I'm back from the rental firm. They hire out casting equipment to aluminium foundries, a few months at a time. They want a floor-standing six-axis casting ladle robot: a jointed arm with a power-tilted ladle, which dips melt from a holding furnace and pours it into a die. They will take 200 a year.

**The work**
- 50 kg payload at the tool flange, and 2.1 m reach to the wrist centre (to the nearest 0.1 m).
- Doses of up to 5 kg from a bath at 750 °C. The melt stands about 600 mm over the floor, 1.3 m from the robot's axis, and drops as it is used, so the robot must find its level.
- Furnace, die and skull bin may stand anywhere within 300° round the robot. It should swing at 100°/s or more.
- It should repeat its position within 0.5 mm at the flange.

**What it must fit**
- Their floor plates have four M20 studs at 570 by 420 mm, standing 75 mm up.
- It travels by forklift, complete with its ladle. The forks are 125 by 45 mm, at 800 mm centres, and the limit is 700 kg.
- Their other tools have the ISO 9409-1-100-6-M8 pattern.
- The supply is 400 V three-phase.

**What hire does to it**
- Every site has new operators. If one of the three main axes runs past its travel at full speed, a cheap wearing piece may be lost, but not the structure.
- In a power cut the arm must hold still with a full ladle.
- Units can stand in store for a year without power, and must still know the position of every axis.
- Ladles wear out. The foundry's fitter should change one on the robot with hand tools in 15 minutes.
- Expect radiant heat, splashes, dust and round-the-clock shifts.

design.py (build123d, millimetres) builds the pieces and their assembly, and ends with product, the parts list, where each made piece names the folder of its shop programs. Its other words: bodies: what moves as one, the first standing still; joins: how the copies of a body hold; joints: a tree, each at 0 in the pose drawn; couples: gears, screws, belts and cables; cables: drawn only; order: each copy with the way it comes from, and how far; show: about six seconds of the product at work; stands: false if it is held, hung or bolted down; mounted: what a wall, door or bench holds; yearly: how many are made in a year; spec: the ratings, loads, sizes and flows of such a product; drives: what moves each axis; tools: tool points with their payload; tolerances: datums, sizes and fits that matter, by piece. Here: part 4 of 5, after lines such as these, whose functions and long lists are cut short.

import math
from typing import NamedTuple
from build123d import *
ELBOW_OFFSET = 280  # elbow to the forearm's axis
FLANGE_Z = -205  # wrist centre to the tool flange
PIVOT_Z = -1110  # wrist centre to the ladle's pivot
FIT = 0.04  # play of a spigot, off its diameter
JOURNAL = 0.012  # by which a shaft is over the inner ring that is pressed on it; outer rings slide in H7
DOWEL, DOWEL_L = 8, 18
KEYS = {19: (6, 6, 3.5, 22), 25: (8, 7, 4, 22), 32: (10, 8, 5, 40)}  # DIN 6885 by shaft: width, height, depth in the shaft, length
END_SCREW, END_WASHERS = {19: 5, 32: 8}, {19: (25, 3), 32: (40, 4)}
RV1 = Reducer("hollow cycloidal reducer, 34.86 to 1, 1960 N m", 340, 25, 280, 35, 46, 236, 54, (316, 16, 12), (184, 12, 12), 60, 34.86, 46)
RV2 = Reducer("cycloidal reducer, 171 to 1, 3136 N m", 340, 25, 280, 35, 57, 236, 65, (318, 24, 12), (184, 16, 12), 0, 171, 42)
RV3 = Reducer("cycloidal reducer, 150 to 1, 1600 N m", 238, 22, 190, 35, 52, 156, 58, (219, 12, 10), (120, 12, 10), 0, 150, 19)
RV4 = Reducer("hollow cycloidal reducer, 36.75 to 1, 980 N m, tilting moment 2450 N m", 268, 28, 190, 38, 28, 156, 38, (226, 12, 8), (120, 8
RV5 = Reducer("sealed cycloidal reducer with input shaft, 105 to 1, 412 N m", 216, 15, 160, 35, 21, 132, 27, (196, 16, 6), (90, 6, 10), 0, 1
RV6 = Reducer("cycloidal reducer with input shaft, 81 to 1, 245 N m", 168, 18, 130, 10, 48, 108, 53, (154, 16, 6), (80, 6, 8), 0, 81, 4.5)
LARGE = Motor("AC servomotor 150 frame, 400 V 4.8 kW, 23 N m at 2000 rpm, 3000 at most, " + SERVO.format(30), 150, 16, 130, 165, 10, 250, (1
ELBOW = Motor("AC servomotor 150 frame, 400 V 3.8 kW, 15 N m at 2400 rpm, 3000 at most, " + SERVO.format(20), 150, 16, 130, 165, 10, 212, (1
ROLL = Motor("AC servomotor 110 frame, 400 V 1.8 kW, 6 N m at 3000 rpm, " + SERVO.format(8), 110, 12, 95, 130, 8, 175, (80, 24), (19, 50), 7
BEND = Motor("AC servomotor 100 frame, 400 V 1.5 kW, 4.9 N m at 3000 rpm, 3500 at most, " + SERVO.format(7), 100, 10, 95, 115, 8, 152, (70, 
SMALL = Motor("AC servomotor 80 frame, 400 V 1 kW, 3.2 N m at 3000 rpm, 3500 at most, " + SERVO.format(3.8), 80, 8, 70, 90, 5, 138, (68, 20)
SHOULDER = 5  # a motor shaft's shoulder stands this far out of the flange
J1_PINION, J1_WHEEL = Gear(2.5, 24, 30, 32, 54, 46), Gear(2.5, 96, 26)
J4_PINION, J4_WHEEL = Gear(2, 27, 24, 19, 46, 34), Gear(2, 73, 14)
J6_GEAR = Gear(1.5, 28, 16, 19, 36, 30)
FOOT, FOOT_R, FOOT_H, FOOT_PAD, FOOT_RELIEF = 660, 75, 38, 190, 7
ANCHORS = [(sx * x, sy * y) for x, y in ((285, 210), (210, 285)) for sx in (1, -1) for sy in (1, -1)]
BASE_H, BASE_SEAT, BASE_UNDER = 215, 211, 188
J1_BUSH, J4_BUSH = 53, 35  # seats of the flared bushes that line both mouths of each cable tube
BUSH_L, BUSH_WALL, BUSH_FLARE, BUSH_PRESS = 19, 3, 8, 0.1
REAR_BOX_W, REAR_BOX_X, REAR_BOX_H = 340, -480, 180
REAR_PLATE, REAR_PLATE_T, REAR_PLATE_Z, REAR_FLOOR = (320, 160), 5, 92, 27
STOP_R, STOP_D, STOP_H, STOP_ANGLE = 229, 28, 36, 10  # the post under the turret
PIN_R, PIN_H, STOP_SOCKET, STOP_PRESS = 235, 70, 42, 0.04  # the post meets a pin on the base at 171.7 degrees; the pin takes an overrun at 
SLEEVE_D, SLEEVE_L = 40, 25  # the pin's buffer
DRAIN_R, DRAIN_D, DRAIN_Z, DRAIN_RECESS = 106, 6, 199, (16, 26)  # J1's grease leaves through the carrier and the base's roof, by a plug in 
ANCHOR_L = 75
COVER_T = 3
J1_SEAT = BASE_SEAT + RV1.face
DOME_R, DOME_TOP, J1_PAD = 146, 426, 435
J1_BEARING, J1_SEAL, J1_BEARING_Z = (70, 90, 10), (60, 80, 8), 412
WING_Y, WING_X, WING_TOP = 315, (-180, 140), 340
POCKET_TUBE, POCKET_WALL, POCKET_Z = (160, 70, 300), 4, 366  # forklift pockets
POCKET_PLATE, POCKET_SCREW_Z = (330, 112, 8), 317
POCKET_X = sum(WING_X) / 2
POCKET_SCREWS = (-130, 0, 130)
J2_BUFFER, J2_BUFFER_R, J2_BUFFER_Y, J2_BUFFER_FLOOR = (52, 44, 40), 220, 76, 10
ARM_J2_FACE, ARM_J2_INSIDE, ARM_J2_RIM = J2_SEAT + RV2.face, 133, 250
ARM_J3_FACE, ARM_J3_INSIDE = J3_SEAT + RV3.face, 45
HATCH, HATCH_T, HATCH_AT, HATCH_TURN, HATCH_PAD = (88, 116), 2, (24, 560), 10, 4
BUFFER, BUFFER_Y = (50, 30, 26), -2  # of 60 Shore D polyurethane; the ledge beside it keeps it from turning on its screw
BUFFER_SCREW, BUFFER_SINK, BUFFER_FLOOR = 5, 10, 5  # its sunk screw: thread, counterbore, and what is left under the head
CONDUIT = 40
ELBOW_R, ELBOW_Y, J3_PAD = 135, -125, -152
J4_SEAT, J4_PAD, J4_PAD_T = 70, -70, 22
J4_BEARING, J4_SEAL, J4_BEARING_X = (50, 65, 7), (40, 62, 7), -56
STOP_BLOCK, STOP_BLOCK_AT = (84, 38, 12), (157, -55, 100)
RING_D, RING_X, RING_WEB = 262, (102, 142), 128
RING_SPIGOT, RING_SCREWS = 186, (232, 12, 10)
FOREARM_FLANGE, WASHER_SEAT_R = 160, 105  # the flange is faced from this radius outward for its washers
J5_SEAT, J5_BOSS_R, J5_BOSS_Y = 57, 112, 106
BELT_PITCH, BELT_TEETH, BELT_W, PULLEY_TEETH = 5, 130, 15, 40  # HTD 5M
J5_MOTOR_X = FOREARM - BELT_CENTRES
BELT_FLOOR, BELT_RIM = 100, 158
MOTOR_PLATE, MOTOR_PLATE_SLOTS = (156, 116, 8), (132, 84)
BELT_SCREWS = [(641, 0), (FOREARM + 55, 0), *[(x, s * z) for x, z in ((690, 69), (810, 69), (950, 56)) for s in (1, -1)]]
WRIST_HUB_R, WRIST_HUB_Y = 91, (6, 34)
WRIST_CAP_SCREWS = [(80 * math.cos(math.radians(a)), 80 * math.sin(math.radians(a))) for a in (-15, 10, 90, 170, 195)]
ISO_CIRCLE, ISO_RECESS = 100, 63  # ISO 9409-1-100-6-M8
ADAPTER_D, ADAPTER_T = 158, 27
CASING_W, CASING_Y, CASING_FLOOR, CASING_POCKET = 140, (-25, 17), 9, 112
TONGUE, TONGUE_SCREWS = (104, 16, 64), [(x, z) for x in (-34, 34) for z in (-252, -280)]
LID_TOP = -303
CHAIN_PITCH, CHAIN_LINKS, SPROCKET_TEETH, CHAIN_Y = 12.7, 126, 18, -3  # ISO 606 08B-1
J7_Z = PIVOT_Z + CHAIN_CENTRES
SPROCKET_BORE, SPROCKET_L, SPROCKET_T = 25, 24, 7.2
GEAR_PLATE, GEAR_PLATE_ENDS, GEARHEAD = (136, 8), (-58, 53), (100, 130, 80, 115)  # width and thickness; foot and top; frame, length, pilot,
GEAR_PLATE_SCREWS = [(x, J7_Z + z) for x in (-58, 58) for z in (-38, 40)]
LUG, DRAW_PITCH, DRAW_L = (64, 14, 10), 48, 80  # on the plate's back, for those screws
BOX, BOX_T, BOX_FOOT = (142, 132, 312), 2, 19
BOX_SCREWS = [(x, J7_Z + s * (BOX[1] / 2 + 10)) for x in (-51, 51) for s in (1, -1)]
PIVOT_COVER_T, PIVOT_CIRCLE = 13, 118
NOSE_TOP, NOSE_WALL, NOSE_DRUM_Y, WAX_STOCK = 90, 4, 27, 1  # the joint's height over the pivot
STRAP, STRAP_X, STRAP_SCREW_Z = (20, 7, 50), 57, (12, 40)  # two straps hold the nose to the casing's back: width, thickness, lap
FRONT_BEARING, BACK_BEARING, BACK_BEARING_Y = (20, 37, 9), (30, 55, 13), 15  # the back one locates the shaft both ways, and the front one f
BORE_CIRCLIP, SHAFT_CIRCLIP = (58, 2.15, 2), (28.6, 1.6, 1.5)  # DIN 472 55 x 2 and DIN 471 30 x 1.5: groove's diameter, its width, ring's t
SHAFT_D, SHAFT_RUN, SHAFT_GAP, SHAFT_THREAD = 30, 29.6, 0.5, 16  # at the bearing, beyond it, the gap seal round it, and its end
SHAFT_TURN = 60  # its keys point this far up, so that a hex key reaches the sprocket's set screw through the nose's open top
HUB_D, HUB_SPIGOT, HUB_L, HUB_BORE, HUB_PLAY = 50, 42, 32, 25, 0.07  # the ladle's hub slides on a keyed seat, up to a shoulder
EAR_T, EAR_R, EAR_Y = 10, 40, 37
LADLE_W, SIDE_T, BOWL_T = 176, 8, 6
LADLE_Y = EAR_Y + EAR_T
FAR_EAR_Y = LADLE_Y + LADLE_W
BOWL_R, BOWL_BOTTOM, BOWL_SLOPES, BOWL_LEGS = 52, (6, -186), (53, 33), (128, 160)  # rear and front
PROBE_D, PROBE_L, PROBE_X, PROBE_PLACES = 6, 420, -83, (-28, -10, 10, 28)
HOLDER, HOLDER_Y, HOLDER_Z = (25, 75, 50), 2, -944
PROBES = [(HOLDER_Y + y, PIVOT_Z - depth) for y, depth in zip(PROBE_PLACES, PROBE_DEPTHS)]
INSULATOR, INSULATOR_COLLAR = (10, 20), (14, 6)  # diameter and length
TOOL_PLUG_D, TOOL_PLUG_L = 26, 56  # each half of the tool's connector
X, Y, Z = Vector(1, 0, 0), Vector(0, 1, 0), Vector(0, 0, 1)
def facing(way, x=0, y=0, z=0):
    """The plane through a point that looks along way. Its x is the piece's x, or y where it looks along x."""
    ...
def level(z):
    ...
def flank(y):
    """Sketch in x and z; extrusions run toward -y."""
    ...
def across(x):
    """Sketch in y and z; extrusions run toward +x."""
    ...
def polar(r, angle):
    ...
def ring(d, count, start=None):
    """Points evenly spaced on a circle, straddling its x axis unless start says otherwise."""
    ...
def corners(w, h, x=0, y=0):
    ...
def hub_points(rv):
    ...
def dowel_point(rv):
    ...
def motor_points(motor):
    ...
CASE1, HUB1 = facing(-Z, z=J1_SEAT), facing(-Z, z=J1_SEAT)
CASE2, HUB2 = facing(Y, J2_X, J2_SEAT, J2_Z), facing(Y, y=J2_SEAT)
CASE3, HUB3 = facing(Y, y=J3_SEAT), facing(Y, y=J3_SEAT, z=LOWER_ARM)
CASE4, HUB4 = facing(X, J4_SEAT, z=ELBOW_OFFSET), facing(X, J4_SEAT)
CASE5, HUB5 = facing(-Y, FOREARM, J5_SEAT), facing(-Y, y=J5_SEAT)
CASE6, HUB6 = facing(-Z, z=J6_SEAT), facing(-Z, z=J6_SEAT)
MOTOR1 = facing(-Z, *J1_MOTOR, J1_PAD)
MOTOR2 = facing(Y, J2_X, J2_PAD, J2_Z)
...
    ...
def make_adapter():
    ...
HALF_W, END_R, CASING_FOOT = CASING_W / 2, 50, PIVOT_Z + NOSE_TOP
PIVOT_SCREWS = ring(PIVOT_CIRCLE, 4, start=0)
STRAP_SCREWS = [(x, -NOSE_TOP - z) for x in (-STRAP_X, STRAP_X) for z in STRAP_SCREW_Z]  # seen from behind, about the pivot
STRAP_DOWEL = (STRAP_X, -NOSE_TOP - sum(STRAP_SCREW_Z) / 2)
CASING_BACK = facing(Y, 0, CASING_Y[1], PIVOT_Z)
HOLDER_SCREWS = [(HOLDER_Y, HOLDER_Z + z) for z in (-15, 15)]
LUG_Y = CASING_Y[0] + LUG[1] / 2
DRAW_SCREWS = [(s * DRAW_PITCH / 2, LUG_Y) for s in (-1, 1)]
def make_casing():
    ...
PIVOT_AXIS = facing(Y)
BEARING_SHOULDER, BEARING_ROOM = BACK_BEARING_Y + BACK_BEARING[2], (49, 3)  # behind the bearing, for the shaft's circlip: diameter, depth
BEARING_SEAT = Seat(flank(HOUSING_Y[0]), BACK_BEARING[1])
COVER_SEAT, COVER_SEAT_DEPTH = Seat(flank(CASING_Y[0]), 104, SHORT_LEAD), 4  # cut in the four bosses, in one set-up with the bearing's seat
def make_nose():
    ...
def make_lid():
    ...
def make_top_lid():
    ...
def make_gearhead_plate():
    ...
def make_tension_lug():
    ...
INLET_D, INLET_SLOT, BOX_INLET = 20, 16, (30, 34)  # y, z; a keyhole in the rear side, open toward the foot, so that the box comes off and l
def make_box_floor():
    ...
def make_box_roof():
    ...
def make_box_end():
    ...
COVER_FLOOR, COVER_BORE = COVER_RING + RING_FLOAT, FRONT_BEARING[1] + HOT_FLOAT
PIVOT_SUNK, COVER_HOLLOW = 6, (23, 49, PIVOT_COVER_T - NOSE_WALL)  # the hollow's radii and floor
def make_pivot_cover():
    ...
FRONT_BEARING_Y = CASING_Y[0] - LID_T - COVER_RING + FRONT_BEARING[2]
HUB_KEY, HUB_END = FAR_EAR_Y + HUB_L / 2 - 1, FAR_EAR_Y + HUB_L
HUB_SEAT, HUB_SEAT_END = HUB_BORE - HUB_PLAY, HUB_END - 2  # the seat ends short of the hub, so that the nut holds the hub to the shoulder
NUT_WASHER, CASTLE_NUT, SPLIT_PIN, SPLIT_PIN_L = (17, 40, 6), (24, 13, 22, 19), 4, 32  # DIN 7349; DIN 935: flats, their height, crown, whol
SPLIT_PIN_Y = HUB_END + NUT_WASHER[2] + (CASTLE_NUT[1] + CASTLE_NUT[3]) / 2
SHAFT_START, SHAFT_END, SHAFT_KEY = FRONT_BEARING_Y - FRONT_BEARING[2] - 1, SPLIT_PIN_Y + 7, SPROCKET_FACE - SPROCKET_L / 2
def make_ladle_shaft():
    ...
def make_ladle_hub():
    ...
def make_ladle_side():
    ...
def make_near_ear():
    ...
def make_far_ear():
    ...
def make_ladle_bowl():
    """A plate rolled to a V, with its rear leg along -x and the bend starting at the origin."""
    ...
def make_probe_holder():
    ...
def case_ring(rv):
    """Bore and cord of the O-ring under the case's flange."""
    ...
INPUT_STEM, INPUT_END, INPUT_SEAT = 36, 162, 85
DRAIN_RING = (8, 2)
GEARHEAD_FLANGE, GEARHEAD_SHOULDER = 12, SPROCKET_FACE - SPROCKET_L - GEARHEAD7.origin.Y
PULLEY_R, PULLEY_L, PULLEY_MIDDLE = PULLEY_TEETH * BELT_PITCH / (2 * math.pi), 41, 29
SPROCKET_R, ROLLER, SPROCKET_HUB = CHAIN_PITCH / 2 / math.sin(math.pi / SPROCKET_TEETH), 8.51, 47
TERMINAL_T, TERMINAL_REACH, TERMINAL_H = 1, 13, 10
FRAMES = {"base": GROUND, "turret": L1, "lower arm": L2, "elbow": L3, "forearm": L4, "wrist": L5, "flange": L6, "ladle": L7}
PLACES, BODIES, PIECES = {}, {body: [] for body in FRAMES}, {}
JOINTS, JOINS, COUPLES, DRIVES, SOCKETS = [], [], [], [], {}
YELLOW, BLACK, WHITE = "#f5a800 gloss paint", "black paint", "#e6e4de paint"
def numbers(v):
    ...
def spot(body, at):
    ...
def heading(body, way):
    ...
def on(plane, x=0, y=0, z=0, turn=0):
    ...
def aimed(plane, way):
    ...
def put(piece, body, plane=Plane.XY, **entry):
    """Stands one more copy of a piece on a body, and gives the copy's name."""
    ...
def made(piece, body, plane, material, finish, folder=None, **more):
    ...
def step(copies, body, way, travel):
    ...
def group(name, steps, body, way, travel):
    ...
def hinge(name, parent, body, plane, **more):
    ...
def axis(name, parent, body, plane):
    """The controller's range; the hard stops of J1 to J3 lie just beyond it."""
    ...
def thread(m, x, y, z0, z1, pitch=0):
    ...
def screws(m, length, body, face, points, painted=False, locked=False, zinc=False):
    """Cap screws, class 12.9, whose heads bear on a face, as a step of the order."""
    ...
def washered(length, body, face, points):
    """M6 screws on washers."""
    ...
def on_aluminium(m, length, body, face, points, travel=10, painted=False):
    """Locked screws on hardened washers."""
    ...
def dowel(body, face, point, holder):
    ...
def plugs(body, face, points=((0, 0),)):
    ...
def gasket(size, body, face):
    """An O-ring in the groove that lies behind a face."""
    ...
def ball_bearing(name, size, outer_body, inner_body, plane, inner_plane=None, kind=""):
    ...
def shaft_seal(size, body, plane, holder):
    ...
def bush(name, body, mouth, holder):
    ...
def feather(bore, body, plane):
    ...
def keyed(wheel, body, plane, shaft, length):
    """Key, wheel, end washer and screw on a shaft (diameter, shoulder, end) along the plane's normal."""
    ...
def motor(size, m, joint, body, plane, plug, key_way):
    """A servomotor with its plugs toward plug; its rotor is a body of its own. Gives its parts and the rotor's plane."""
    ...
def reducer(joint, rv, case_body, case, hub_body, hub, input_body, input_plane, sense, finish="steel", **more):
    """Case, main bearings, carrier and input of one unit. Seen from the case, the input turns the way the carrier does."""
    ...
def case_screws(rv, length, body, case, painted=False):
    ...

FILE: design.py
def hub_screws(rv, length, body, hub, wall):
    return screws(rv.hub_screws[2], length, body, hub.offset(rv.face + wall), hub_points(rv), locked=True)


def motor_screws(m, length, body, plane):
    return screws(m.screw, length, body, back(plane).offset(m.flange), motor_points(m), locked=True)


def cover(piece, body, face, material, m, length, points, thickness=COVER_T, finish=BLACK, zinc=False):
    return [step(made(piece, body, face, material, finish), body, face.z_dir, 20), screws(m, length, body, face.offset(thickness), points, locked=thickness < m, zinc=zinc)]


MOTOR_PARTS = [("housing", "aluminium", BLACK, 0.24), ("stator", "copper", "copper", 0.34), ("bearings", "steel", "steel", 0.03), ("brake", "steel", "zinc steel", 0.11), ("encoder", "aluminium", BLACK, 0.02),
               ("seal", "rubber FKM", "black rubber", 0.001)]
# Rated and peak N m, and degrees a second; the drives limit the peak to what the gearing bears
RATINGS = {"J1": (1960, 4900, 120), "J2": (3100, 7750, 105), "J3": (1500, 3750, 120), "J4": (450, 1125, 180), "J5": (400, 1000, 180), "J6": (170, 425, 225), "J7": (80, 120, 60)}
IRON, ALLOY, AL_SHEET, STAINLESS, ACETAL = "ductile iron", "aluminium 6061-T6", "aluminium 5052-H32", "stainless steel 304", "acetal (POM)"
CAST_AL = "aluminium A356"  # castings are treated to T6 before any cut: 8 h at 540 C, quenched, and 4 h at 155 C
STEEL, SHEET, C45, GEAR_STEEL, TOUGH_STEEL = "mild steel S235", "steel DC01", "steel C45", "case-hardening steel 16MnCr5", "alloy steel 42CrMo4"
CHROME_STEEL = "stainless steel 420"
BUFFER_YELLOW = "#e6dc14 plastic"
HOT = ", shielded, oven type with 4 x C5 clearance (0.11 at least), heat-stabilised and graphite-lubricated for 350 C"

axis("J1", "base", "turret", facing(Z, z=BASE_SEAT))
axis("J2", "turret", "lower arm", CASE2)
axis("J3", "lower arm", "elbow", HUB3)
axis("J4", "elbow", "forearm", CASE4)
axis("J5", "forearm", "wrist", back(CASE5))
axis("J6", "wrist", "flange", back(CASE6))
axis("J7", "flange", "ladle", facing(Y, z=PIVOT_Z))


def hollow_stage(joint, rv, pinion_name, gears, body, case, hub_body, hub, seat, size, m, plug, bearing, seal, tube_name, housing, sense):
    """A hollow reducer with its centre gear, cable tube and off-centre motor. Gives the steps for the reducer, and the steps for the motor."""
    toward = case.to_local_coords(seat.origin)
    toward = case.from_local_coords(Vector(toward.X, toward.Y).normalized()) - case.origin
    hinge(joint + " input", body, joint + " input", case)
    unit = reducer(joint, rv, body, case, hub_body, hub, joint + " input", aimed(case, toward), sense, YELLOW if rv is RV4 else "steel")
    parts, rotor = motor(size, m, joint, body, seat, plug, -toward)
    small = made(pinion_name, joint + " rotor", rotor.offset(SHOULDER), GEAR_STEEL, "steel")
    COUPLES.append({"follows": joint + " rotor", "drive": joint + " input", "ratio": -gears[1].teeth / gears[0].teeth, "between": [small, unit[3]]})
    rings = ball_bearing(bearing[0], bearing[1], body, joint + " input", back(case).offset(-bearing[2]))
    tube = made(tube_name, hub_body, back(hub.offset(rv.face)), C45, "blackened steel")
    JOINS.extend([[rings[1], unit[3], "press"], [tube, unit[2], "press"]])
    inside = [{"put": unit}, gasket(case_ring(rv), body, back(case)), step(tube, body, case.z_dir, 260), step(rings, body, -case.z_dir, 50), dowel(hub_body, hub.offset(rv.face), dowel_point(rv), unit[2])]
    if rv is RV1:
        inside.append(gasket(DRAIN_RING, hub_body, on(hub, DRAIN_R, 0, rv.face)))
    steps = [*group(joint + " reducer", inside, body, case.z_dir, 300), shaft_seal(seal[0], body, case.offset(seal[1]), housing)]
    drive = [{"put": parts}, gasket((m.pilot + 2, 2), body, seat), *keyed(small, joint + " rotor", rotor, (m.shaft[0], SHOULDER, m.shaft[1]), gears[0].length)]
    return steps, group(joint + " motor", drive, body, -seat.z_dir, 90)


def coaxial_stage(joint, rv, body, case, hub_body, hub, seat, size, m, plug, lengths, sense):
    """A solid reducer whose input gear sits on the motor's shaft. Gives the steps for the reducer, and those for the motor."""
    parts, rotor = motor(size, m, joint, body, seat, plug, plug)
    unit = reducer(joint, rv, body, case, hub_body, hub, joint + " rotor", rotor, sense)
    steps = group(joint + " reducer", [{"put": unit[:3]}, gasket(case_ring(rv), body, back(case)), dowel(hub_body, hub.offset(rv.face), dowel_point(rv), unit[2])], body, case.z_dir, 120)
    d, end = m.shaft
    drive = [{"put": parts}, gasket((m.pilot + 2, 2), body, seat), feather(d, joint + " rotor", rotor.offset(end - 3 - KEYS[d][3] / 2)), step(unit[3], body, seat.z_dir, end + 10),
             screws(END_SCREW[d], 45, joint + " rotor", rotor.offset(INPUT_SEAT), [(0, 0)], locked=True)]
    return [*steps, case_screws(rv, lengths, body, case)], [*group(joint + " motor", drive, body, -seat.z_dir, INPUT_END + 10), motor_screws(m, 35, body, seat)]


J1_SHOULDER, J4_SHOULDER = J1_SEAT - J1_BEARING_Z, J4_BEARING_X + J4_BEARING[2] - J4_SEAT
J1_WHEEL_AT = J1_SEAT - J1_PAD + SHOULDER + J1_PINION.length - J1_PINION.width / 2
J4_WHEEL_AT = J4_PAD - J4_SEAT + SHOULDER + J4_PINION.length - J4_WHEEL.width / 2
J5_INPUT = (19, BELT_FLOOR + SHOULDER - J5_SEAT, BELT_FLOOR + BEND.shaft[1] - J5_SEAT)  # diameter, shoulder, end
J6_INPUT = (19, 22, 21 + J6_GEAR.length)


def fit_swing():
    base, turret = made("Base", "base", TOP, IRON, YELLOW), made("Turret", "turret", TOP, IRON, YELLOW)
    gearing, drive = hollow_stage("J1", RV1, "Swing pinion", (J1_PINION, J1_WHEEL), "turret", CASE1, "base", HUB1, MOTOR1, "Large", LARGE, -Y, ("6814", J1_BEARING, J1_SHOULDER),
                                  (J1_SEAL, J1_SEAT - J1_PAD), "Cable tube", turret, 1)
    post = made("Stop post", "turret", POST_SEAT.mouth.offset(-STOP_SOCKET), TOUGH_STEEL, "blackened steel")
    stop = made("Stop pin", "base", PIN_SEAT.mouth.offset(-STOP_SOCKET), C45, "blackened steel")
    sleeve = made("Stop sleeve", "base", PIN_SEAT.mouth.offset(PIN_H - SLEEVE_L - 3), "rubber", BUFFER_YELLOW)
    JOINS.extend([[post, turret, "press"], [stop, base, "press"], [sleeve, stop, "press"]])
    # The turret hangs upside down in a stand, the reducer and then the base are lowered on it and screwed from above, and the whole is turned over
    swing = [{"put": [turret]}, step(post, "turret", -Z, STOP_SOCKET + 10), *gearing, case_screws(RV1, 45, "turret", CASE1),
             *group("base", [{"put": [base]}, step(stop, "base", Z, STOP_SOCKET + 10), step(sleeve, "base", Z, 40)], "base", -Z, 80), hub_screws(RV1, 45, "base", HUB1, BASE_SEAT - BASE_UNDER),
             bush("Swing bush", "base", BUSH_SEAT.mouth, base)]
    return [{"group": "swing", "steps": swing}, {"put": ["@swing"]}, bush("Swing bush", "base", level(BASE_SEAT + J1_TUBE_L), "Cable tube-1"),
            *drive, motor_screws(LARGE, 30, "turret", MOTOR1), plugs("turret", DOME_PORT), plugs("turret", DOME_VENT), plugs("base", DRAIN_PORT)]


def fit_shoulder():
    gearing, drive = coaxial_stage("J2", RV2, "turret", CASE2, "lower arm", HUB2, MOTOR2, "Large", LARGE, -X, 45, 1)
    steps = [*gearing, step(made("Lower arm", "lower arm", TOP, IRON, YELLOW), "lower arm", Y, 300), hub_screws(RV2, 45, "lower arm", HUB2, ARM_J2_INSIDE - ARM_J2_FACE)]
    for body, seat in (("lower arm", FRONT_BUFFER), ("turret", REAR_BUFFER)):
        steps += [step(made("Shoulder buffer", body, seat, "rubber", "#f5a800 plastic"), body, seat.z_dir, 30),
                  *[s | {"travel": J2_BUFFER[2] + 20} for s in washered(25, body, seat.offset(J2_BUFFER_FLOOR), [(0, 0)])]]
    return [*steps, *drive, plugs("turret", back(MOTOR2), TURRET_PORTS)]


def fit_elbow():
    housing = made("Elbow housing", "elbow", TOP, CAST_AL, YELLOW)
    gearing, drive = coaxial_stage("J3", RV3, "elbow", CASE3, "lower arm", HUB3, MOTOR3, "Elbow", ELBOW, X, 40, -1)
    roll, roll_drive = hollow_stage("J4", RV4, "Roll pinion", (J4_PINION, J4_WHEEL), "elbow", CASE4, "forearm", HUB4, MOTOR4, "Roll", ROLL, Y, ("6810", J4_BEARING, J4_SHOULDER),
                                    (J4_SEAL, J4_PAD - J4_SEAT), "Cable sleeve", housing, 1)
    steps = []
    for seat in BUFFER_SEATS:
        steps += [step(made("Buffer", "lower arm", seat, "rubber", BUFFER_YELLOW), "lower arm", seat.z_dir, 30),
                  screws(BUFFER_SCREW, 16, "lower arm", seat.offset(BUFFER_FLOOR), [(0, 0)], locked=True) | {"travel": BUFFER[2] + 20}]
    steps += group("elbow", [{"put": [housing]}, *gearing, *roll, case_screws(RV4, 35, "elbow", CASE4), *cover("Stop block", "elbow", STOP_FACE, STEEL, 6, 20, STOP_SCREWS, STOP_BLOCK[2], "blackened steel", True)],
                   "elbow", -Y, 300)
    return [*steps, hub_screws(RV3, 40, "lower arm", HUB3, ARM_J3_INSIDE - ARM_J3_FACE), *drive, *roll_drive, motor_screws(ROLL, 25, "elbow", MOTOR4),
            plugs("elbow", flank(ELBOW_Y + 12), ELBOW_PORTS), plugs("elbow", ROLL_PORT), plugs("elbow", ROLL_DRAIN), plugs("elbow", ROLL_VENT)]


def fit_forearm():
    collar = made("Roll ring", "forearm", HUB4.offset(RV4.face), ALLOY, YELLOW)
    washers, bolts = [s["put"] for s in on_aluminium(10, 40, "forearm", across(FOREARM_FLANGE), ring(*RING_SCREWS[:2], start=0), painted=True)]
    aside = [{"put": quarter, "path": [heading("forearm", X * 60), heading("forearm", way * 120)]}
             for row in (washers, bolts) for quarter, way in ((row[:2] + row[-1:], Y), (row[2:5], Z), (row[5:8], -Y), (row[8:11], -Z))]
    return [step(collar, "forearm", X, 30), bush("Roll bush", "forearm", across(RING_WEB), collar), bush("Roll bush", "forearm", back(HUB4.offset(RV4.face - J4_TUBE_L)), "Cable sleeve-1"),
            *on_aluminium(10, 40, "forearm", across(RING_WEB), hub_points(RV4), 30), dowel("forearm", across(RING_X[1]), polar(RING_SCREWS[0] / 2, -15), collar),
            step(made("Forearm", "forearm", TOP, CAST_AL, YELLOW), "forearm", X, 40), *aside]


def fit_bend():
    hinge("J5 input", "forearm", "J5 input", back(CASE5))
    unit = reducer("J5", RV5, "forearm", CASE5, "wrist", HUB5, "J5 input", back(CASE5), 1, YELLOW, threads=[thread(END_SCREW[19], 0, 0, J5_INPUT[2], J5_INPUT[2] - 22)])
    parts, rotor = motor("Bend", BEND, "J5", "forearm", MOTOR5, -X, X)
    entry = {"bought": f"timing pulley HTD 5M, {PULLEY_TEETH} teeth, for a {BELT_W} mm belt, bore 19 with keyway", "material": "aluminium", "finish": "aluminium"}
    wheels = [put("Pulley", "J5 rotor", rotor.offset(SHOULDER), **entry), put("Pulley", "J5 input", back(CASE5).offset(J5_INPUT[1]), **entry)]
    belt = put("Timing belt", "forearm", on(flank(BELT_FLOOR + SHOULDER + PULLEY_MIDDLE), J5_MOTOR_X), bought=f"timing belt HTD {BELT_TEETH * BELT_PITCH}-5M-{BELT_W}", material="rubber CR", finish="black rubber")
    COUPLES.append({"follows": "J5 rotor", "drive": "J5 input", "between": wheels, "belt": belt})
    steps = group("J5 reducer", [{"put": unit}, gasket(case_ring(RV5), "forearm", back(CASE5)), dowel("wrist", HUB5.offset(RV5.face), dowel_point(RV5), unit[2])], "forearm", -Y, 200)
    return [*steps, case_screws(RV5, 30, "forearm", CASE5, True), step(made("Motor plate", "forearm", MOTOR5, STEEL, "blackened steel"), "forearm", Y, 70),
            *washered(20, "forearm", MOTOR5.offset(MOTOR_PLATE[2]), corners(*MOTOR_PLATE_SLOTS)), step(parts, "forearm", -Y, 260), motor_screws(BEND, 20, "forearm", MOTOR5),
            *keyed(wheels[0], "J5 rotor", rotor, (19, SHOULDER, BEND.shaft[1]), PULLEY_L), *keyed(wheels[1], "J5 input", back(CASE5), J5_INPUT, PULLEY_L),
            {"put": [belt], "in_place": "wound"},  # the endless belt goes on with the pulleys, while the motor plate is slid forward
            *cover("Belt cover", "forearm", facing(Y, y=BELT_RIM), AL_SHEET, 5, 12, BELT_SCREWS, finish=YELLOW)]


def fit_wrist():
    steps = [step(made("Wrist body", "wrist", TOP, CAST_AL, YELLOW), "wrist", -Y, 200), *on_aluminium(10, 30, "wrist", flank(WRIST_HUB_Y[0] + WRIST_SUNK), hub_points(RV5), 110),
             *cover("Wrist cap", "wrist", flank(WRIST_HUB_Y[0]), SHEET, 4, 8, WRIST_CAP_SCREWS, WRIST_CAP_T)]
    hinge("J6 input", "wrist", "J6 input", back(CASE6))
    shaft = on(aimed(back(CASE6), -Y), turn=180 / J6_GEAR.teeth)
    unit = reducer("J6", RV6, "wrist", CASE6, "flange", HUB6, "J6 input", shaft, 1, YELLOW, threads=[thread(END_SCREW[19], 0, 0, J6_INPUT[2], J6_INPUT[2] - 22)])
    parts, rotor = motor("Small", SMALL, "J6", "wrist", MOTOR6, -X, Y)
    gears = [made("Wrist gear", "J6 rotor", rotor.offset(SHOULDER), GEAR_STEEL, "steel"), made("Wrist gear", "J6 input", shaft.offset(J6_INPUT[1]), GEAR_STEEL, "steel")]
    COUPLES.append({"follows": "J6 rotor", "drive": "J6 input", "ratio": 1, "between": gears})
    steps += group("J6 reducer", [{"put": unit}, gasket(case_ring(RV6), "wrist", back(CASE6)), *keyed(gears[1], "J6 input", shaft, J6_INPUT, J6_GEAR.length),
                                  dowel("flange", HUB6.offset(RV6.face), dowel_point(RV6), unit[2])], "wrist", -Z, 90)
    steps += [case_screws(RV6, 30, "wrist", CASE6, True)]
    steps += group("J6 motor", [{"put": parts}, gasket((SMALL.pilot + 2, 2), "wrist", MOTOR6), *keyed(gears[0], "J6 rotor", rotor, (19, SHOULDER, SMALL.shaft[1]), J6_GEAR.length)], "wrist", Z, 200)
    flange, face = made("Tool flange", "flange", HUB6.offset(RV6.face), C45, "blackened steel"), facing(-Z, z=FLANGE_Z)
    return [*steps, motor_screws(SMALL, 16, "wrist", MOTOR6), *[plugs("wrist", port) for port in WRIST_PORTS],
            step(flange, "flange", -Z, 30), hub_screws(RV6, 20, "flange", HUB6, FLANGE_FACE - FLANGE_SUNK), dowel("flange", face, (ISO_CIRCLE / 2, 0), flange),
            step(made("Adapter", "flange", face, ALLOY, "aluminium"), "flange", -Z, 30), *on_aluminium(8, 40, "flange", face.offset(ADAPTER_T), ring(ISO_CIRCLE, 6), TONGUE[2] + 10)]


def sprocket(body, z, turn=0, reach=10):
    """Key, sprocket and set screw on a shaft along y."""
    plane = on(facing(-Y, 0, CHAIN_Y, z), turn=turn)
    wheel = put("Sprocket", body, plane, bought=f"sprocket ISO 606 08B-1, {SPROCKET_TEETH} teeth, bore {SPROCKET_BORE} with keyway", material=C45, finish="steel",
                threads=[{**thread(6, 0, 0, 0, 0), "from": [SPROCKET_HUB / 2, 0, SPROCKET_L / 2], "to": [SPROCKET_BORE / 2 + 3.3, 0, SPROCKET_L / 2]}])
    screw = put("Set screw M6x8", body, Plane(plane.from_local_coords((SPROCKET_BORE / 2 + 3 + 8, 0, SPROCKET_L / 2)), Y, plane.x_dir), bought="ISO4026 M6x8")
    return wheel, feather(SPROCKET_BORE, body, on(facing(Y, 0, SHAFT_KEY, z), turn=-turn)), step(screw, body, plane.x_dir, reach)


def fit_probes():
    """Each electrode is set to its height by two nuts, which clamp a pair of ceramic bushes into the holder; its lead lies between two more."""
    outside, bright = facing(-X, -HALF_W - HOLDER[0]), {"material": STAINLESS, "finish": "stainless steel"}
    each = lambda name, way, z, **entry: step([put(name, "flange", facing(way, PROBE_X, y, z(tip)), **entry) for y, tip in PROBES], "flange", way, PROBE_L / 2 + 20)
    nuts = lambda way, z: each("Stainless nut M6", way, z, bought="ISO4032 M6", **bright)
    insulator = {"bought": "ceramic shoulder bush, alumina, 6.4 x 10 x 20, collar 14 x 6", "material": "ceramic", "finish": "ceramic", "grams": 6}
    faces = [(way, HOLDER_Z + way.Z * HOLDER[2] / 2) for way in (Z, -Z)]
    steps = [{"put": [made("Probe holder", "flange", facing(Z, -HALF_W, HOLDER_Y, HOLDER_Z), ALLOY, "aluminium")]}, *[each("Insulator", way, lambda _: z, **insulator) for way, z in faces],
             each("Probe", Z, lambda tip: tip + PROBE_L, bought=f"ROD M{PROBE_D}x{PROBE_L}", **bright) | {"travel": PROBE_L}]
    for way, z in faces:
        steps += [each("Stainless washer M6", way, lambda _: z + way.Z * INSULATOR_COLLAR[1], bought="ISO7089 M6", **bright), nuts(way, lambda _: z + way.Z * (INSULATOR_COLLAR[1] + 1.6))]
    steps += [nuts(Z, lambda tip: tip + TERMINAL_Z - 5.2), each("Ring terminal", Z, lambda tip: tip + TERMINAL_Z, bought="ring terminal M6, nickel, bent up", material="steel", finish="stainless steel", grams=2),
              nuts(Z, lambda tip: tip + TERMINAL_Z + TERMINAL_T)]
    return [*group("probes", steps, "flange", -X, 20), screws(5, 35, "flange", outside, [(y, -z) for y, z in HOLDER_SCREWS], locked=True)]


TERMINAL_Z = PROBE_L - 9
INLET = facing(X, -BOX[0] / 2, CASING_Y[0] - LID_T - BOX_INLET[1], J7_Z - BOX_INLET[0])


SHAFT_AXIS = on(PIVOT_AXIS, turn=-SHAFT_TURN)


def fit_nose():
    """The ladle's shaft has both bearings pressed on, and runs dry behind a gap seal. Two circlips hold the large bearing to its shoulders."""
    shaft = made("Ladle shaft", "ladle", SHAFT_AXIS, CHROME_STEEL, "stainless steel")
    big = ball_bearing("6006", BACK_BEARING, "flange", "ladle", facing(Y, 0, BACK_BEARING_Y, PIVOT_Z), facing(Y, y=BACK_BEARING_Y), HOT)
    small = ball_bearing("6904", FRONT_BEARING, "flange", "ladle", facing(-Y, 0, FRONT_BEARING_Y, PIVOT_Z), facing(-Y, y=FRONT_BEARING_Y), HOT)
    JOINS.extend([[big[1], shaft, "press"], [small[1], shaft, "press"]])
    spring = {"material": "stainless spring steel 1.4122", "finish": "stainless steel", "flexible": True}
    on_shaft = put("Shaft circlip", "ladle", SHAFT_AXIS.offset(BEARING_SHOULDER), bought="shaft circlip DIN 471 {0} x {3}, groove {1} x {2}".format(SHAFT_D, *SHAFT_CIRCLIP), grams=3, **spring)
    in_bore = put("Bore circlip", "flange", facing(-Y, 0, BACK_BEARING_Y, PIVOT_Z), bought="bore circlip DIN 472 {0} x {3}, groove {1} x {2}".format(BACK_BEARING[1], *BORE_CIRCLIP), grams=8, **spring)
    wheel, wheel_key, wheel_screw = sprocket("ladle", 0, SHAFT_TURN, NOSE_TOP)
    steps = [{"put": [made("Nose", "flange", level(PIVOT_Z), CHROME_STEEL, "stainless steel")]},
             *group("shaft", [{"put": [shaft]}, step(big, "flange", Y, SHAFT_END), step(on_shaft, "ladle", Y, SHAFT_END), wheel_key], "flange", -Y, SHAFT_END + 40),
             step(in_bore, "flange", -Y, 60), step(wheel, "ladle", -Y, 40), wheel_screw, step(small, "flange", -Y, 15)]
    return wheel, group("nose", steps, "flange", -Z, STRAP[2] + 10)

def fit_extension():
    casing, front = made("Casing", "flange", TOP, ALLOY, "aluminium"), flank(CASING_Y[0])
    low, nose = fit_nose()
    straps = CASING_BACK.offset(STRAP[1])  # their screws' thread lock is of the 230 C grade
    steps = [{"put": [casing]}, *nose, dowel("flange", straps.offset(-DOWEL_L / 2), STRAP_DOWEL, casing) | {"travel": DOWEL_L + 4}, screws(8, 25, "flange", straps, STRAP_SCREWS, locked=True)]
    # the gearhead and its motor, on their plate
    hinge("J7 sprocket", "flange", "J7 sprocket", GEARHEAD7)
    parts, rotor = motor("Small", SMALL, "J7", "flange", MOTOR7, -X, X)
    entry = {"bought": "planetary gearbox 90 frame, two stages, 100 to 1, 120 N m", "material": "steel"}
    unit = [put("Gearhead case", "flange", GEARHEAD7, finish="aluminium", grams=2000, threads=[thread(SMALL.screw, *p, -GEARHEAD[1], 14 - GEARHEAD[1]) for p in motor_points(SMALL)], **entry),
            put("Gearhead output", "J7 sprocket", GEARHEAD7, finish="steel", grams=1900, **entry), put("Gearhead input", "J7 rotor", rotor, finish="steel", grams=200, **entry)]
    high, high_key, high_screw = sprocket("J7 sprocket", J7_Z)
    chain = put("Chain", "flange", Plane((0, CHAIN_Y, J7_Z), -Z, -Y), bought=f"roller chain ISO 606 08B-1, {CHAIN_LINKS} links, with dry graphite lubricant", material="steel", finish="blackened steel", grams=1120)
    COUPLES.extend([{"follows": "J7 sprocket", "drive": "J7", "between": [high, low], "belt": chain}, {"follows": "J7 rotor", "drive": "J7 sprocket", "ratio": 100, "between": [unit[2], unit[1]], "unit": True}])
    seat = made("Gearhead plate", "flange", on(front, 0, J7_Z), STEEL, "blackened steel")
    lug = made("Tension lug", "flange", facing(Z, 0, LUG_Y, J7_Z + GEAR_PLATE_ENDS[1] - LUG[2]), STEEL, "blackened steel")
    drive = [{"put": unit}, *group("gearhead plate", [{"put": [seat]}, step(lug, "flange", Y, 20)], "flange", Y, 50),
             *washered(20, "flange", back(GEARHEAD7).offset(GEARHEAD_FLANGE), ring(GEARHEAD[3], 4)), high_key, step(high, "flange", Y, 40), high_screw,
             *group("J7 motor", [{"put": parts}, feather(19, "J7 rotor", rotor.offset(SMALL.shaft[1] - 3 - KEYS[19][3] / 2))], "flange", -Y, 60), motor_screws(SMALL, 16, "flange", MOTOR7)]
    steps += [*group("J7 drive", drive, "flange", -Y, 60), *washered(25, "flange", front.offset(GEAR_PLATE[1]), GEAR_PLATE_SCREWS),
              {"put": [chain], "in_place": "threaded"},  # led round both sprockets and closed by its connecting link
              screws(6, DRAW_L, "flange", level(LID_TOP), DRAW_SCREWS, locked=True)]
    # lids, pivot cover and drive box
    face = front.offset(LID_T)
    cap = made("Pivot cover", "flange", on(face, 0, PIVOT_Z), CHROME_STEEL, "stainless steel")
    box = on(face, 0, J7_Z)
    walls = [made("Box floor", "flange", box, AL_SHEET, WHITE), made("Box roof", "flange", on(box, turn=180), AL_SHEET, WHITE), made("Box end", "flange", box.offset(BOX[2] - BOX_T), AL_SHEET, WHITE)]
    inlet = put("Grommet", "flange", INLET, bought="slit rubber grommet for a 20 mm hole, bore 14", material="rubber EPDM", finish="black rubber")
    JOINS.extend([[lug, seat, "weld"], [walls[0], walls[1], "weld"], [walls[0], walls[2], "weld"], [walls[1], walls[2], "weld"]])
    steps += [step([made("Lid", "flange", front, STAINLESS, "stainless steel"), made("Top lid", "flange", front, AL_SHEET, "aluminium")], "flange", -Y, 320),
              step(cap, "flange", -Y, 20), screws(6, 20, "flange", on(face, 0, PIVOT_Z, PIVOT_COVER_T - PIVOT_SUNK), PIVOT_SCREWS),
              *group("box", [{"put": walls[:1]}, step(walls[1], "flange", Z, 160), step(walls[2], "flange", -Y, 10), step(inlet, "flange", -X, 10)], "flange", -Y, 320), screws(5, 16, "flange", face.offset(BOX_T), BOX_SCREWS)]
    return [*group("extension", steps + fit_probes(), "flange", -Z, 90), *on_aluminium(10, 25, "flange", facing(Y, y=CASING_Y[1]), [(x, -z) for x, z in TONGUE_SCREWS])]


def fit_ladle():
    """The ladle is delivered bare, and is a wearing part: the foundry brushes a boron nitride wash on it for each shift.
    Hub, shaft and nut are of three unlike steels, and go together with nickel anti-seize paste; the nut is run up snug, and on to the next slot."""
    part = lambda name, plane: made(name, "ladle", plane, STAINLESS, "stainless steel")
    centre = BOWL_R + BOWL_T
    bowl = part("Ladle bowl", Plane(Pos(BOWL_BOTTOM[0], LADLE_Y + SIDE_T, BOWL_BOTTOM[1] + centre) * Rot(0, BOWL_SLOPES[0], 0) * Pos(0, 0, -centre)))
    sides = [part("Ladle side", flank(y)) for y in (LADLE_Y + SIDE_T, FAR_EAR_Y)]
    ears = [part("Near ear", flank(LADLE_Y)), part("Far ear", flank(FAR_EAR_Y + EAR_T))]
    JOINS.extend([[a, b, "weld"] for side, ear in zip(sides, ears) for a, b in ((side, bowl), (ear, side))])
    hub, end, dark = part("Ladle hub", SHAFT_AXIS.offset(FAR_EAR_Y)), SHAFT_AXIS.offset(HUB_END), {"material": "steel", "finish": "blackened steel"}
    JOINS.append([hub, ears[1], "weld"])
    weldment = [{"put": [bowl]}, step(sides[0], "ladle", -Y, 20), step(sides[1], "ladle", Y, 20), step(ears[0], "ladle", -Y, 20), step(ears[1], "ladle", Y, 20), step(hub, "ladle", Y, 20)]
    castle = put("Castle nut", "ladle", end.offset(NUT_WASHER[2]), bought=f"castle nut DIN935 M{SHAFT_THREAD}", threads=[thread(SHAFT_THREAD, 0, 0, 0, CASTLE_NUT[1])], **dark)
    split = put("Split pin", "ladle", Plane(SHAFT_AXIS.from_local_coords((CASTLE_NUT[2] / 2, 0, SPLIT_PIN_Y)), SHAFT_AXIS.y_dir, SHAFT_AXIS.x_dir), bought=f"opened split pin ISO1234 {SPLIT_PIN} x {SPLIT_PIN_L}",
                material=STAINLESS, finish="stainless steel", grams=3, set=True)
    return [feather(HUB_BORE, "ladle", SHAFT_AXIS.offset(HUB_KEY)), *group("ladle", weldment, "ladle", Y, SHAFT_END), step(put("Washer M16", "ladle", end, bought="thick washer DIN7349 M16", grams=48, **dark), "ladle", Y, 30),
            step(castle, "ladle", Y, 30), step(split, "ladle", SHAFT_AXIS.x_dir, SPLIT_PIN_L + 5)]


def fit_covers():
    steps = cover("Arm hatch", "lower arm", HATCH_FACE, SHEET, 5, 10, HATCH_SCREWS, HATCH_T, zinc=True)
    for side, name in ((-1, "near"), (1, "far")):
        face = Plane((POCKET_X, side * WING_Y, POCKET_SCREW_Z), X * -side, Y * side)
        pocket = [made("Pocket plate", "turret", face, STEEL, BLACK), made("Pocket tube", "turret", facing(Z, POCKET_X, side * (WING_Y + POCKET_PLATE[2] + POCKET_TUBE[0] / 2), POCKET_Z), STEEL, BLACK)]
        JOINS.append([*pocket, "weld"])
        steps += [*group(name + " pocket", [{"put": pocket[:1]}, step(pocket[1], "turret", Y * side, 20)], "turret", Y * side, 20),
                  screws(12, 25, "turret", face.offset(POCKET_PLATE[2]), [(x, 0) for x in POCKET_SCREWS], locked=True)]
    return steps


BOARD_FACE = on(back(SIDE_FACE), *BOARD_AT, STANDOFF_L - COVER_T)


def fit_panels():
    panel, outside, inside = made("Connector plate", "base", REAR_FACE, STEEL, BLACK), REAR_FACE.offset(REAR_PLATE_T), back(SIDE_FACE)
    names = ("heavy-duty connector size 16B, 40 contacts 16 A 500 V and earth", "heavy-duty connector size 16B, 72 signal contacts 10 A 250 V")
    plugs_ = [put(piece, "base", on(outside, *p), bought=name, material="aluminium", finish="grey paint", grams=420) for piece, name, p in zip(("Power connector", "Signal connector"), names, CONNECTORS)]
    steps = [*group("panel", [{"put": [panel]}, step(plugs_, "base", -X, 30), screws(4, 10, "base", outside.offset(4), [p for x, y in CONNECTORS for p in corners(*CONNECTOR_SCREWS, x, y)]),
                              screws(6, 12, "base", outside, [EARTH_AT]), step(put("Nut M6", "base", back(on(REAR_FACE, *EARTH_AT)), bought="ISO4032 M6"), "base", X, 10)], "base", -X, 40), screws(6, 12, "base", outside, REAR_SCREWS)]
    lid = made("Side cover", "base", SIDE_FACE, SHEET, BLACK)
    posts = [put(f"Standoff M{m}", "base", on(inside, x, -y, -COVER_T), bought=f"blind self-clinching standoff M{m} x {STANDOFF_L}", material="steel", finish=BLACK, threads=[thread(m, 0, 0, STANDOFF_L, 1)])
             for m, points in ((3, BOARD_POSTS), (5, CLIP_POSTS)) for x, y in points]
    JOINS.extend([post, lid, "press"] for post in posts)
    top = STANDOFF_L - COVER_T
    fitted = [{"put": [lid]}, step(posts, "base", -Y, 15), step(made("Battery board", "base", BOARD_FACE, "FR4", "green plastic"), "base", Y, 20), screws(3, 8, "base", BOARD_FACE.offset(BOARD[2]), corners(*BOARD_HOLES))]
    for k, ((x, y, way), (px, py)) in enumerate(zip(CELLS, CLIP_POSTS)):
        seat = on(inside, px, -py, top, 0 if way > 0 else 180)
        cell = put("Cell", "base", facing(Z, *inside.from_local_coords((x, -y, top + CELL[0] / 2 + CLIP_LINING))), bought="lithium thionyl chloride cell ER26500, 3.6 V 8.5 Ah, with lead and plug", material="steel", finish="purple plastic", grams=52)
        clip = put("Cell clip", "base", seat, bought="rubber-lined P-clip 26 mm, M5", material="steel", finish="zinc steel", grams=12)
        JOINS.append([clip, cell, "clamp"])
        fitted += [*group(f"cell {k + 1}", [{"put": [cell]}, step(clip, "base", Z, 50)], "base", Y, 40), screws(5, 8, "base", seat.offset(CLIP_TAB), [(0, 0)])]
    return [*steps, *group("batteries", fitted, "base", -Y, 60), screws(6, 12, "base", SIDE_FACE.offset(COVER_T), SIDE_SCREWS, zinc=True)]


def held(name, way, further=0):
    """The middle of a clip's loop."""
    clip = CLIPS[name]
    return Axis(clip.seat.from_local_coords((-clip.bore / 2 - CLIP_NECK, 0, clip.bore / 2 + CLIP_LINING)) + way * further, way)


TOOL_JOINT = held("tool", Z, TOOL_PLUG_L / 2).position


def fit_clips():
    """Each clip is opened round the harness once that is pulled in; the harness is not a step of the order"""
    entry = {"bought": "in-line hybrid connector M23, 4 contacts 630 V 14 A and 16 signal contacts", "material": "brass", "finish": "stainless steel", "grams": 110}
    steps = [step(made("Clip bracket", "elbow", facing(Z, *BRACKET_PAD.origin), SHEET, BLACK), "elbow", Y, 80), screws(5, 12, "elbow", BRACKET_PAD.offset(COVER_T), BRACKET_HOLES, locked=True)]
    for name, (body, bore, m, seat) in CLIPS.items():
        clip = put(f"Cable clip {bore}", body, seat, bought=f"rubber-lined P-clip {bore} mm, M{m}", material="steel", finish="blackened steel", grams=4 + bore // 3)
        if name == "tool":
            pair = [put(piece, body, facing(way, *TOOL_JOINT), **entry) for piece, way in (("Tool socket", -Z), ("Tool plug", Z))]
            JOINS.append([clip, pair[0], "clamp"])
            steps += group("tool connector", [{"put": pair}, step(clip, body, -Z, TOOL_PLUG_L)], body, seat.z_dir, 40)
        elif name == "mouth":
            steps.append({"put": [clip], "path": [heading(body, Z * 30), heading(body, Y * 80)]})
        else:
            steps.append(step(clip, body, seat.z_dir, 15))
        steps.append(screws(m, 2 * m, body, seat.offset(CLIP_TAB), [(0, 0)], locked=True))
    return [*steps, step(put("Nut M6", "elbow", back(CLIPS["roll"].seat).offset(COVER_T), bought="ISO4032 M6"), "elbow", -Z, 10), plugs("base", level(REAR_BOX_H), CLIP_ACCESS)]


def fit_anchors():
    points = ANCHORS[:4]
    studs = [put("Anchor stud", "base", facing(Z, *p), bought="floor anchor stud M20, drawn down to the floor", material="steel", finish="zinc steel",
                 threads=[{**thread(20, 0, 0, ANCHOR_L, FOOT_H - 8), "male": True}]) for p in points]
    washers = [put("Washer M20", "base", facing(Z, *p, FOOT_H), bought="ISO7089 M20") for p in points]
    nuts = [put("Nut M20", "base", facing(Z, *p, FOOT_H + 3), bought="ISO4032 M20", finish="blackened steel") for p in points]
    return [{"put": [copy], "path": [[0, 0, lift], [math.copysign(300, x), 0, 0]]} for copies, lift in ((studs, 90), (washers, 45), (nuts, 45)) for copy, (x, _) in zip(copies, points)]


ORDER = fit_swing() + fit_shoulder() + fit_elbow() + fit_forearm() + fit_bend() + fit_wrist() + fit_extension() + fit_ladle() + fit_covers() + fit_clips() + fit_panels() + fit_anchors()


# ================================================================ Fits
def fits(grade, *rounds):
    """Rounds about z (height, diameter as drawn) that are gauged."""
    return [{"at": [0, 0, round(z, 3)], "d": round(d, 3), "size": grade} for z, d in rounds]


def gauged(seats):
    return [{"at": numbers(s.mouth.offset(-s.lead - 1).origin), "d": s.d, "size": s.grade} | ({"position": s.position} if s.position else {}) for s in seats]


def datums(case, rv):
    """A reducer's face, then its bore."""
    return [numbers(case.from_local_coords((rv.body / 2 + 3, 0, 0))), numbers(case.from_local_coords((rv.body / 2, 0, -rv.spigot / 2)))]


FEATURES = {
    "Base": gauged(BASE_SEATS),
    "Turret": gauged(TURRET_SEATS),
    "Lower arm": gauged(ARM_SEATS),
    "Elbow housing": gauged(ELBOW_SEATS),
    "Forearm": gauged(FOREARM_SEATS),
    "Wrist body": gauged(WRIST_SEATS),
    "Nose": gauged([BEARING_SEAT, COVER_SEAT]),
    "Roll ring": fits("H7", (-1, RV4.hub), (RING_FLOOR / 2, J4_BUSH)) + fits("h7", (RING_FRONT + 2, RING_SPIGOT - 4 * FIT)),
    "Tool flange": fits("H7", (FLANGE_FACE - 3, ISO_RECESS), (-1, RV6.hub)),
    "Adapter": fits("h7", (-2, ISO_RECESS - FIT)),
    "Pivot cover": fits("H7", (0, COVER_BORE)) + fits("h7", (-2, COVER_SEAT.d - FIT)),
    "Ladle shaft": fits("js6", (BACK_BEARING_Y + 6, SHAFT_D + JOURNAL), (FRONT_BEARING_Y - 4, FRONT_BEARING[0] + JOURNAL)) + fits("h7", (SHAFT_KEY, SPROCKET_BORE - 0.02), (HUB_KEY, HUB_SEAT)),
    "Ladle hub": fits("H7", (HUB_L / 2, HUB_BORE)),
    **{name: fits("js6", (STOP_SOCKET / 2, STOP_D + STOP_PRESS)) for name in ("Stop post", "Stop pin")},
    **{name: fits("H7", (gear.length / 2, gear.bore)) for name, gear in (("Swing pinion", J1_PINION), ("Roll pinion", J4_PINION), ("Wrist gear", J6_GEAR))},
    **{name: fits("js6", (TUBE_SEAT / 2, 2 * tube_profile(rv, length)[4][0])) + [fits("h9", (length - 12, rv.bore))[0] | {"ra": 0.4}] + fits("H8", (length - BUSH_L / 2, seat))
       for name, rv, length, seat in (("Cable tube", RV1, J1_TUBE_L, J1_BUSH), ("Cable sleeve", RV4, J4_TUBE_L, J4_BUSH))},
}
DATUMS = {"Turret": datums(CASE1, RV1), "Elbow housing": datums(CASE4, RV4), "Wrist body": datums(CASE6, RV6)}
TOLERANCES = {name: {"general": "ISO 2768-mK", "features": features} | ({"datums": DATUMS[name]} if name in DATUMS else {}) for name, features in FEATURES.items()}


# ================================================================ Cables
def cable(d, *stretches, start=None, end=None, finish="black rubber"):
    """A cable through stretches (body, point, point, ...), from and to a socket (body, point, heading). An Axis is a point with a set heading."""
    ends = [[(socket[0], Axis(*socket[1:]))] if socket else [] for socket in (start, end)]
    points = ends[0] + [(body, p) for body, *spots in stretches for p in spots] + ends[1]
    world = [Vector(spot(body, getattr(p, "position", p))) for body, p in points]
    steps = [(b - a).normalized() for a, b in zip(world, world[1:])]
    ways = [heading(body, p.direction) if isinstance(p, Axis) else numbers((a + b).normalized()) for (body, p), a, b in zip(points, steps[:1] + steps, steps + steps[-1:])]
    return {"d": d, "finish": finish, "through": [[body, numbers(at), way] for (body, _), at, way in zip(points, world, ways)]}


POWER_IN, SIGNAL_IN = [("base", (REAR_BOX_X - REAR_PLATE_T + 18, y, REAR_PLATE_Z), X) for y, _ in CONNECTORS]
TURRET_FORK, ELBOW_FORK = ("turret", (0, 0, 470), Z), ("elbow", (-160, 48, 388), Vector(-2, -1, 0))
MOTOR_FORK, FOREARM_FORK = ("turret", held("motors", -Y, 10).position, -Y), ("forearm", held("forearm", X, 10).position, X)
J5_LOOP = [("forearm", (674, 37, -60), (732, 14, -68), held("window", -CLIPS["window"].seat.y_dir), (846, -144, -89)),
           ("wrist", (-81, -188, 13), (-56, -123, 81), held("hub", CLIPS["hub"].seat.y_dir))]
TOOL_IN, TOOL_FORK = [("flange", TOOL_JOINT + Z * way * (TOOL_PLUG_L - 8), -Z) for way in (1, -1)]
PROBE_FORK = ("flange", held("probes", -Z, 16).position, -Z)
BOARD_OUT = ("base", BOARD_FACE.from_local_coords((*BOARD_PLUGS[2], BOARD[2] + 8)), Y)
CELL_ENDS = [("base", back(SIDE_FACE).from_local_coords((x, -CELL[1] / 2, STANDOFF_L - COVER_T + CELL[0] / 2 + CLIP_LINING)), Z) for x, _, _ in CELLS]
POWER_INLET, ENCODER_INLET = [Axis(INLET.origin + Z * z, X) for z in (-3, 4)]


def across_j5(lead):
    """The stretches of one lead from the forearm to the wrist; it keeps its place in the bundle, without twist."""
    (out, aside), side, last, stretches = J5_LEADS[lead], -Z, X, []
    for body, at, way in cable(J5_BUNDLE, *J5_LOOP)["through"]:
        way = Vector(way)
        side, last = side - (last + way) * (side.dot(way) / (1 + last.dot(way))), way
        stretches.append((body, Axis(Vector(at) + side * out + way.cross(side) * aside, way).located(FRAMES[body].inverse())))
    return stretches


def leads(joint, d, fork, power, encoder):
    """The power and brake lead, and the encoder lead, from a fork of the harness to one motor."""
    return [cable(size, *way, start=fork, end=socket) for size, way, socket in zip((d, 6), (power, encoder), SOCKETS[joint])]


# Rails, all but the 3.6 V from the cabinet, which is left out, and which holds their fuses:
#   400 V three-phase from seven servo drives, through the power connector: J1 and J2 11 A, 28 A peak, and J3 9 A, 22 A peak, on two 16 A contacts and two 2.5 mm2 cores a phase;
#     J4 4.5 A, J5 4 A, J6 and J7 2.8 A, on one contact and 1.5 mm2. Each lead carries U, V, W and earth; the connector plate has an earth stud of its own.
#   24 V 6 A for the seven brakes (1.1 A at most, each), switched by each drive's brake output, through the signal connector, then on a pair in the motor's power lead.
#   5 V 1.5 A and an RS-485 pair for each encoder, from its drive, through the signal connector and the encoder leads.
#   3.6 V back-up for the encoders (0.1 mA each) from the two cells, each through a fuse, a diode and a resistor on the battery board; it joins the encoder leads at the signal connector.
#   Two isolated 24 V 10 mA circuits through the melt, level and overtravel, each with its own input and its own return probe; the overtravel pair stays dry, so it neither wears nor gathers dross.
#     Each probe has two cores, out and back, whose loop the controller watches: a broken lead, an open tool connector or metal at the overtravel pair stops the dip.
#     The last 40 mm are searched at 25 mm/s, which stops in 3 mm; no signal within 10 mm of the last level found, or at the taught depth limit, stops the dip too.
#   The stop buttons are on the cabinet and the pendant: their safety relay cuts all seven drives and drops the brakes.
# The harness is clamped on each side of every joint. It twists between flared bushes in the tubes of J1 and J4, and has a free loop at J2 (960 long), at J3 (510), at J5 (490) and at J6 (480).
# The J2 loop leaves its clip high and heading back, so that it swings over the far fork pocket as the arm leans forward.
# The J5 loop has no common sleeve, so that each of its three leads bends by itself: on four diameters or more, through the whole travel.
# The J6 loop is in a braided glass sleeve, and winds round the tool's neck, above the drive box.
CABLES = [
    cable(24, ("base", held("power", X), (-140, -26, 60), (-36, -12, 112), Axis((0, -11, 200), Z)), ("turret", Axis((0, -11, 440), Z)), start=POWER_IN, end=TURRET_FORK),
    cable(18, ("base", held("signal", X), (-140, 28, 60), (-36, 14, 112), Axis((0, 13, 200), Z)), ("turret", Axis((0, 13, 440), Z)), start=SIGNAL_IN, end=TURRET_FORK),
    cable(5, ("base", (-420, -50, 106), (-420, -16, 140)), start=POWER_IN, end=("base", REAR_FACE.from_local_coords((*EARTH_AT, -7)), -X), finish="green plastic"),
    cable(4, ("base", (60, -270, 80), (0, -170, 90), (-150, 50, 120), (-330, 84, 116)), start=BOARD_OUT, end=(*SIGNAL_IN[:2], -X)),
    *[cable(3, ("base", (cell[1].X + 12, -292, 114), (x + BOARD_AT[0] - 10, -286, 96)), start=cell, end=("base", BOARD_FACE.from_local_coords((x, y, BOARD[2] + 8)), -Y), finish="red plastic")
      for cell, (x, y) in zip(CELL_ENDS, BOARD_PLUGS)],
    cable(28, ("turret", (-2, -26, 526), held("motors", -Y)), start=TURRET_FORK, end=MOTOR_FORK),
    *leads("J1", 13, MOTOR_FORK, [("turret", (-17, -140, 559), (-51, -155, 578))], [("turret", (-4, -150, 590), (-18, -146, 664), (-62, -132, 700))]),
    *leads("J2", 13, MOTOR_FORK, [("turret", (-35, -167, 524), (-79, -209, 434), (-34, -239, 404), (22, -247, 441), (51, -231, 498), (116, -221, 531))],
           [("turret", (-44, -166, 516), (-104, -230, 440), (-30, -290, 400), (60, -330, 480), (150, -336, 550))]),
    cable(CONDUIT, ("turret", (-15, 15, 576), held("turret", CLIPS["turret"].seat.y_dir), (-102, 152, 586), (-62, 222, 506), (66, 228, 418), (210, 198, 394), (322, 195, 425), (410, 195, 462), (468, 195, 515), (482, 193, 578)),
          ("lower arm", held("lower arm", Z), (184, 188, 30), (140, 182, 170), (80, 170, 400), (36, 152, 600), held("mouth", Z), (6, 167, 839), (24, 232, 884)),
          ("elbow", (50, 270, 100), (92, 246, 164), (80, 192, 224), held("elbow", -CLIPS["elbow"].seat.y_dir), (-30, 142, 354), (-100, 88, 386)), start=TURRET_FORK, end=ELBOW_FORK),
    *leads("J3", 12, ELBOW_FORK, [("elbow", (-214, 26, 350), (-216, 22, 270), (-190, -30, 222), (-140, -130, 222), (-80, -210, 180), (0, -262, 150), (76, -282, 112))],
           [("elbow", (-206, 34, 350), (-204, 30, 264), (-180, -24, 212), (-132, -128, 212), (-72, -214, 168), (10, -290, 128), (66, -366, 80))]),
    *leads("J4", 9, ELBOW_FORK, [("elbow", (-212, 38, 346), (-215, 36, 257), (-201, 4, 237), (-186, -20, 250))], [("elbow", (-226, 34, 346), (-240, 26, 262), (-248, -4, 234), (-254, -30, 250))]),
    cable(22, ("elbow", (-220, 27, 361), (-221, 8, 308), Axis((-170, 0, ELBOW_OFFSET), X), held("roll", X)), ("forearm", Axis((330, 0, 0), X), held("forearm", X)), start=ELBOW_FORK, end=FOREARM_FORK),
    *leads("J5", 8, FOREARM_FORK, [("forearm", (646, 27, -53), (662, 13, -45))], [("forearm", (630, 24, -50), (640, -24, -58), (664, -58, -46))]),
    *leads("J6", 8, FOREARM_FORK, [*across_j5("power"), ("wrist", (-103, 20, -33), (-85, -25, -54), (-61, -78, -33), (-52, -93, 11))],
           [*across_j5("encoder"), ("wrist", (-108, 20, -34), (-88, -28, -46), (-50, -84, -26), (-30, -94, 30), (-38, -90, 82))]),
    cable(12, *across_j5("tool"), ("wrist", (-110, 28, -30), (-96, 42, -76), held("bell", -Z), (-86, 68, -176), (-112, 118, -204), (-134, 174, -232)),
          ("flange", (-78, 212, -280), (-52, 176, -308), (-42, 108, -300), (-38, 48, -314), held("tool lead", -Z)), start=FOREARM_FORK, end=TOOL_IN),
    *leads("J7", 8, TOOL_FORK, [("flange", (-54, 32, -548), (-92, 14, -548), (-116, -30, -510), (-106, -58, -469), POWER_INLET, (-40, -83, -464), (-53, -151, -468), (-53, -220, -479))],
           [("flange", (-54, 32, -540), (-90, 16, -538), (-116, -26, -500), (-104, -58, -459), ENCODER_INLET, (-47, -79, -451), (-61, -150, -462), (-62, -240, -466), (-52, -290, -470))]),
    cable(6, ("flange", (-48, 30, -570), (-76, 20, -630), held("probes", -Z)), start=TOOL_FORK, end=PROBE_FORK),
    *[cable(3, start=PROBE_FORK, end=("flange", (PROBE_X - TERMINAL_REACH, y, z + TERMINAL_Z + TERMINAL_H - 4), -Z), finish="white plastic") for y, z in PROBES],
]


def copies(name, piece):
    return [place * piece for place in PLACES[name]]


if __name__ == "__main__":
    assembly = Compound(children=[
        *copies("Base", make_base()),  # Base
        *copies("Turret", make_turret()),  # Turret
        *copies("Swing pinion", make_swing_pinion()),  # Swing pinion
        *copies("Cable tube", make_cable_tube()),  # Cable tube
        *copies("Stop post", make_stop_post()),  # Stop post
        *copies("Stop pin", make_stop_pin()),  # Stop pin
        *copies("Stop sleeve", make_stop_sleeve()),  # Stop sleeve
        *copies("Lower arm", make_lower_arm()),  # Lower arm
        *copies("Elbow housing", make_elbow_housing()),  # Elbow housing
        *copies("Roll pinion", make_roll_pinion()),  # Roll pinion
        *copies("Cable sleeve", make_cable_sleeve()),  # Cable sleeve
        *copies("Buffer", make_buffer()),  # Buffer
        *copies("Shoulder buffer", make_shoulder_buffer()),  # Shoulder buffer
        *copies("Swing bush", make_swing_bush()),  # Swing bush
        *copies("Roll bush", make_roll_bush()),  # Roll bush
        *copies("Clip bracket", make_clip_bracket()),  # Clip bracket
        *copies("Stop block", make_stop_block()),  # Stop block
        *copies("Roll ring", make_roll_ring()),  # Roll ring
        *copies("Forearm", make_forearm()),  # Forearm
        *copies("Motor plate", make_motor_plate()),  # Motor plate
        *copies("Belt cover", make_belt_cover()),  # Belt cover
        *copies("Wrist body", make_wrist_body()),  # Wrist body
        *copies("Wrist cap", make_wrist_cap()),  # Wrist cap
        *copies("Wrist gear", make_wrist_gear()),  # Wrist gear
        *copies("Tool flange", make_tool_flange()),  # Tool flange
        *copies("Adapter", make_adapter()),  # Adapter
        *copies("Casing", make_casing()),  # Casing
        *copies("Ladle shaft", make_ladle_shaft()),  # Ladle shaft
        *copies("Nose", make_nose()),  # Nose
        *copies("Gearhead plate", make_gearhead_plate()),  # Gearhead plate
        *copies("Tension lug", make_tension_lug()),  # Tension lug
        *copies("Pivot cover", make_pivot_cover()),  # Pivot cover
        *copies("Box floor", make_box_floor()),  # Box floor
        *copies("Box roof", make_box_roof()),  # Box roof
        *copies("Box end", make_box_end()),  # Box end
        *copies("Lid", make_lid()),  # Lid
        *copies("Top lid", make_top_lid()),  # Top lid
        *copies("Probe holder", make_probe_holder()),  # Probe holder
        *copies("Ladle bowl", make_ladle_bowl()),  # Ladle bowl
        *copies("Ladle side", make_ladle_side()),  # Ladle side
        *copies("Near ear", make_near_ear()),  # Near ear
        *copies("Far ear", make_far_ear()),  # Far ear
        *copies("Ladle hub", make_ladle_hub()),  # Ladle hub
        *copies("Arm hatch", make_arm_hatch()),  # Arm hatch
        *copies("Pocket plate", make_pocket_plate()),  # Pocket plate
        *copies("Pocket tube", make_pocket_tube()),  # Pocket tube
        *copies("Connector plate", make_connector_plate()),  # Connector plate
        *copies("Side cover", make_side_cover()),  # Side cover
        *copies("Battery board", make_battery_board()),  # Battery board
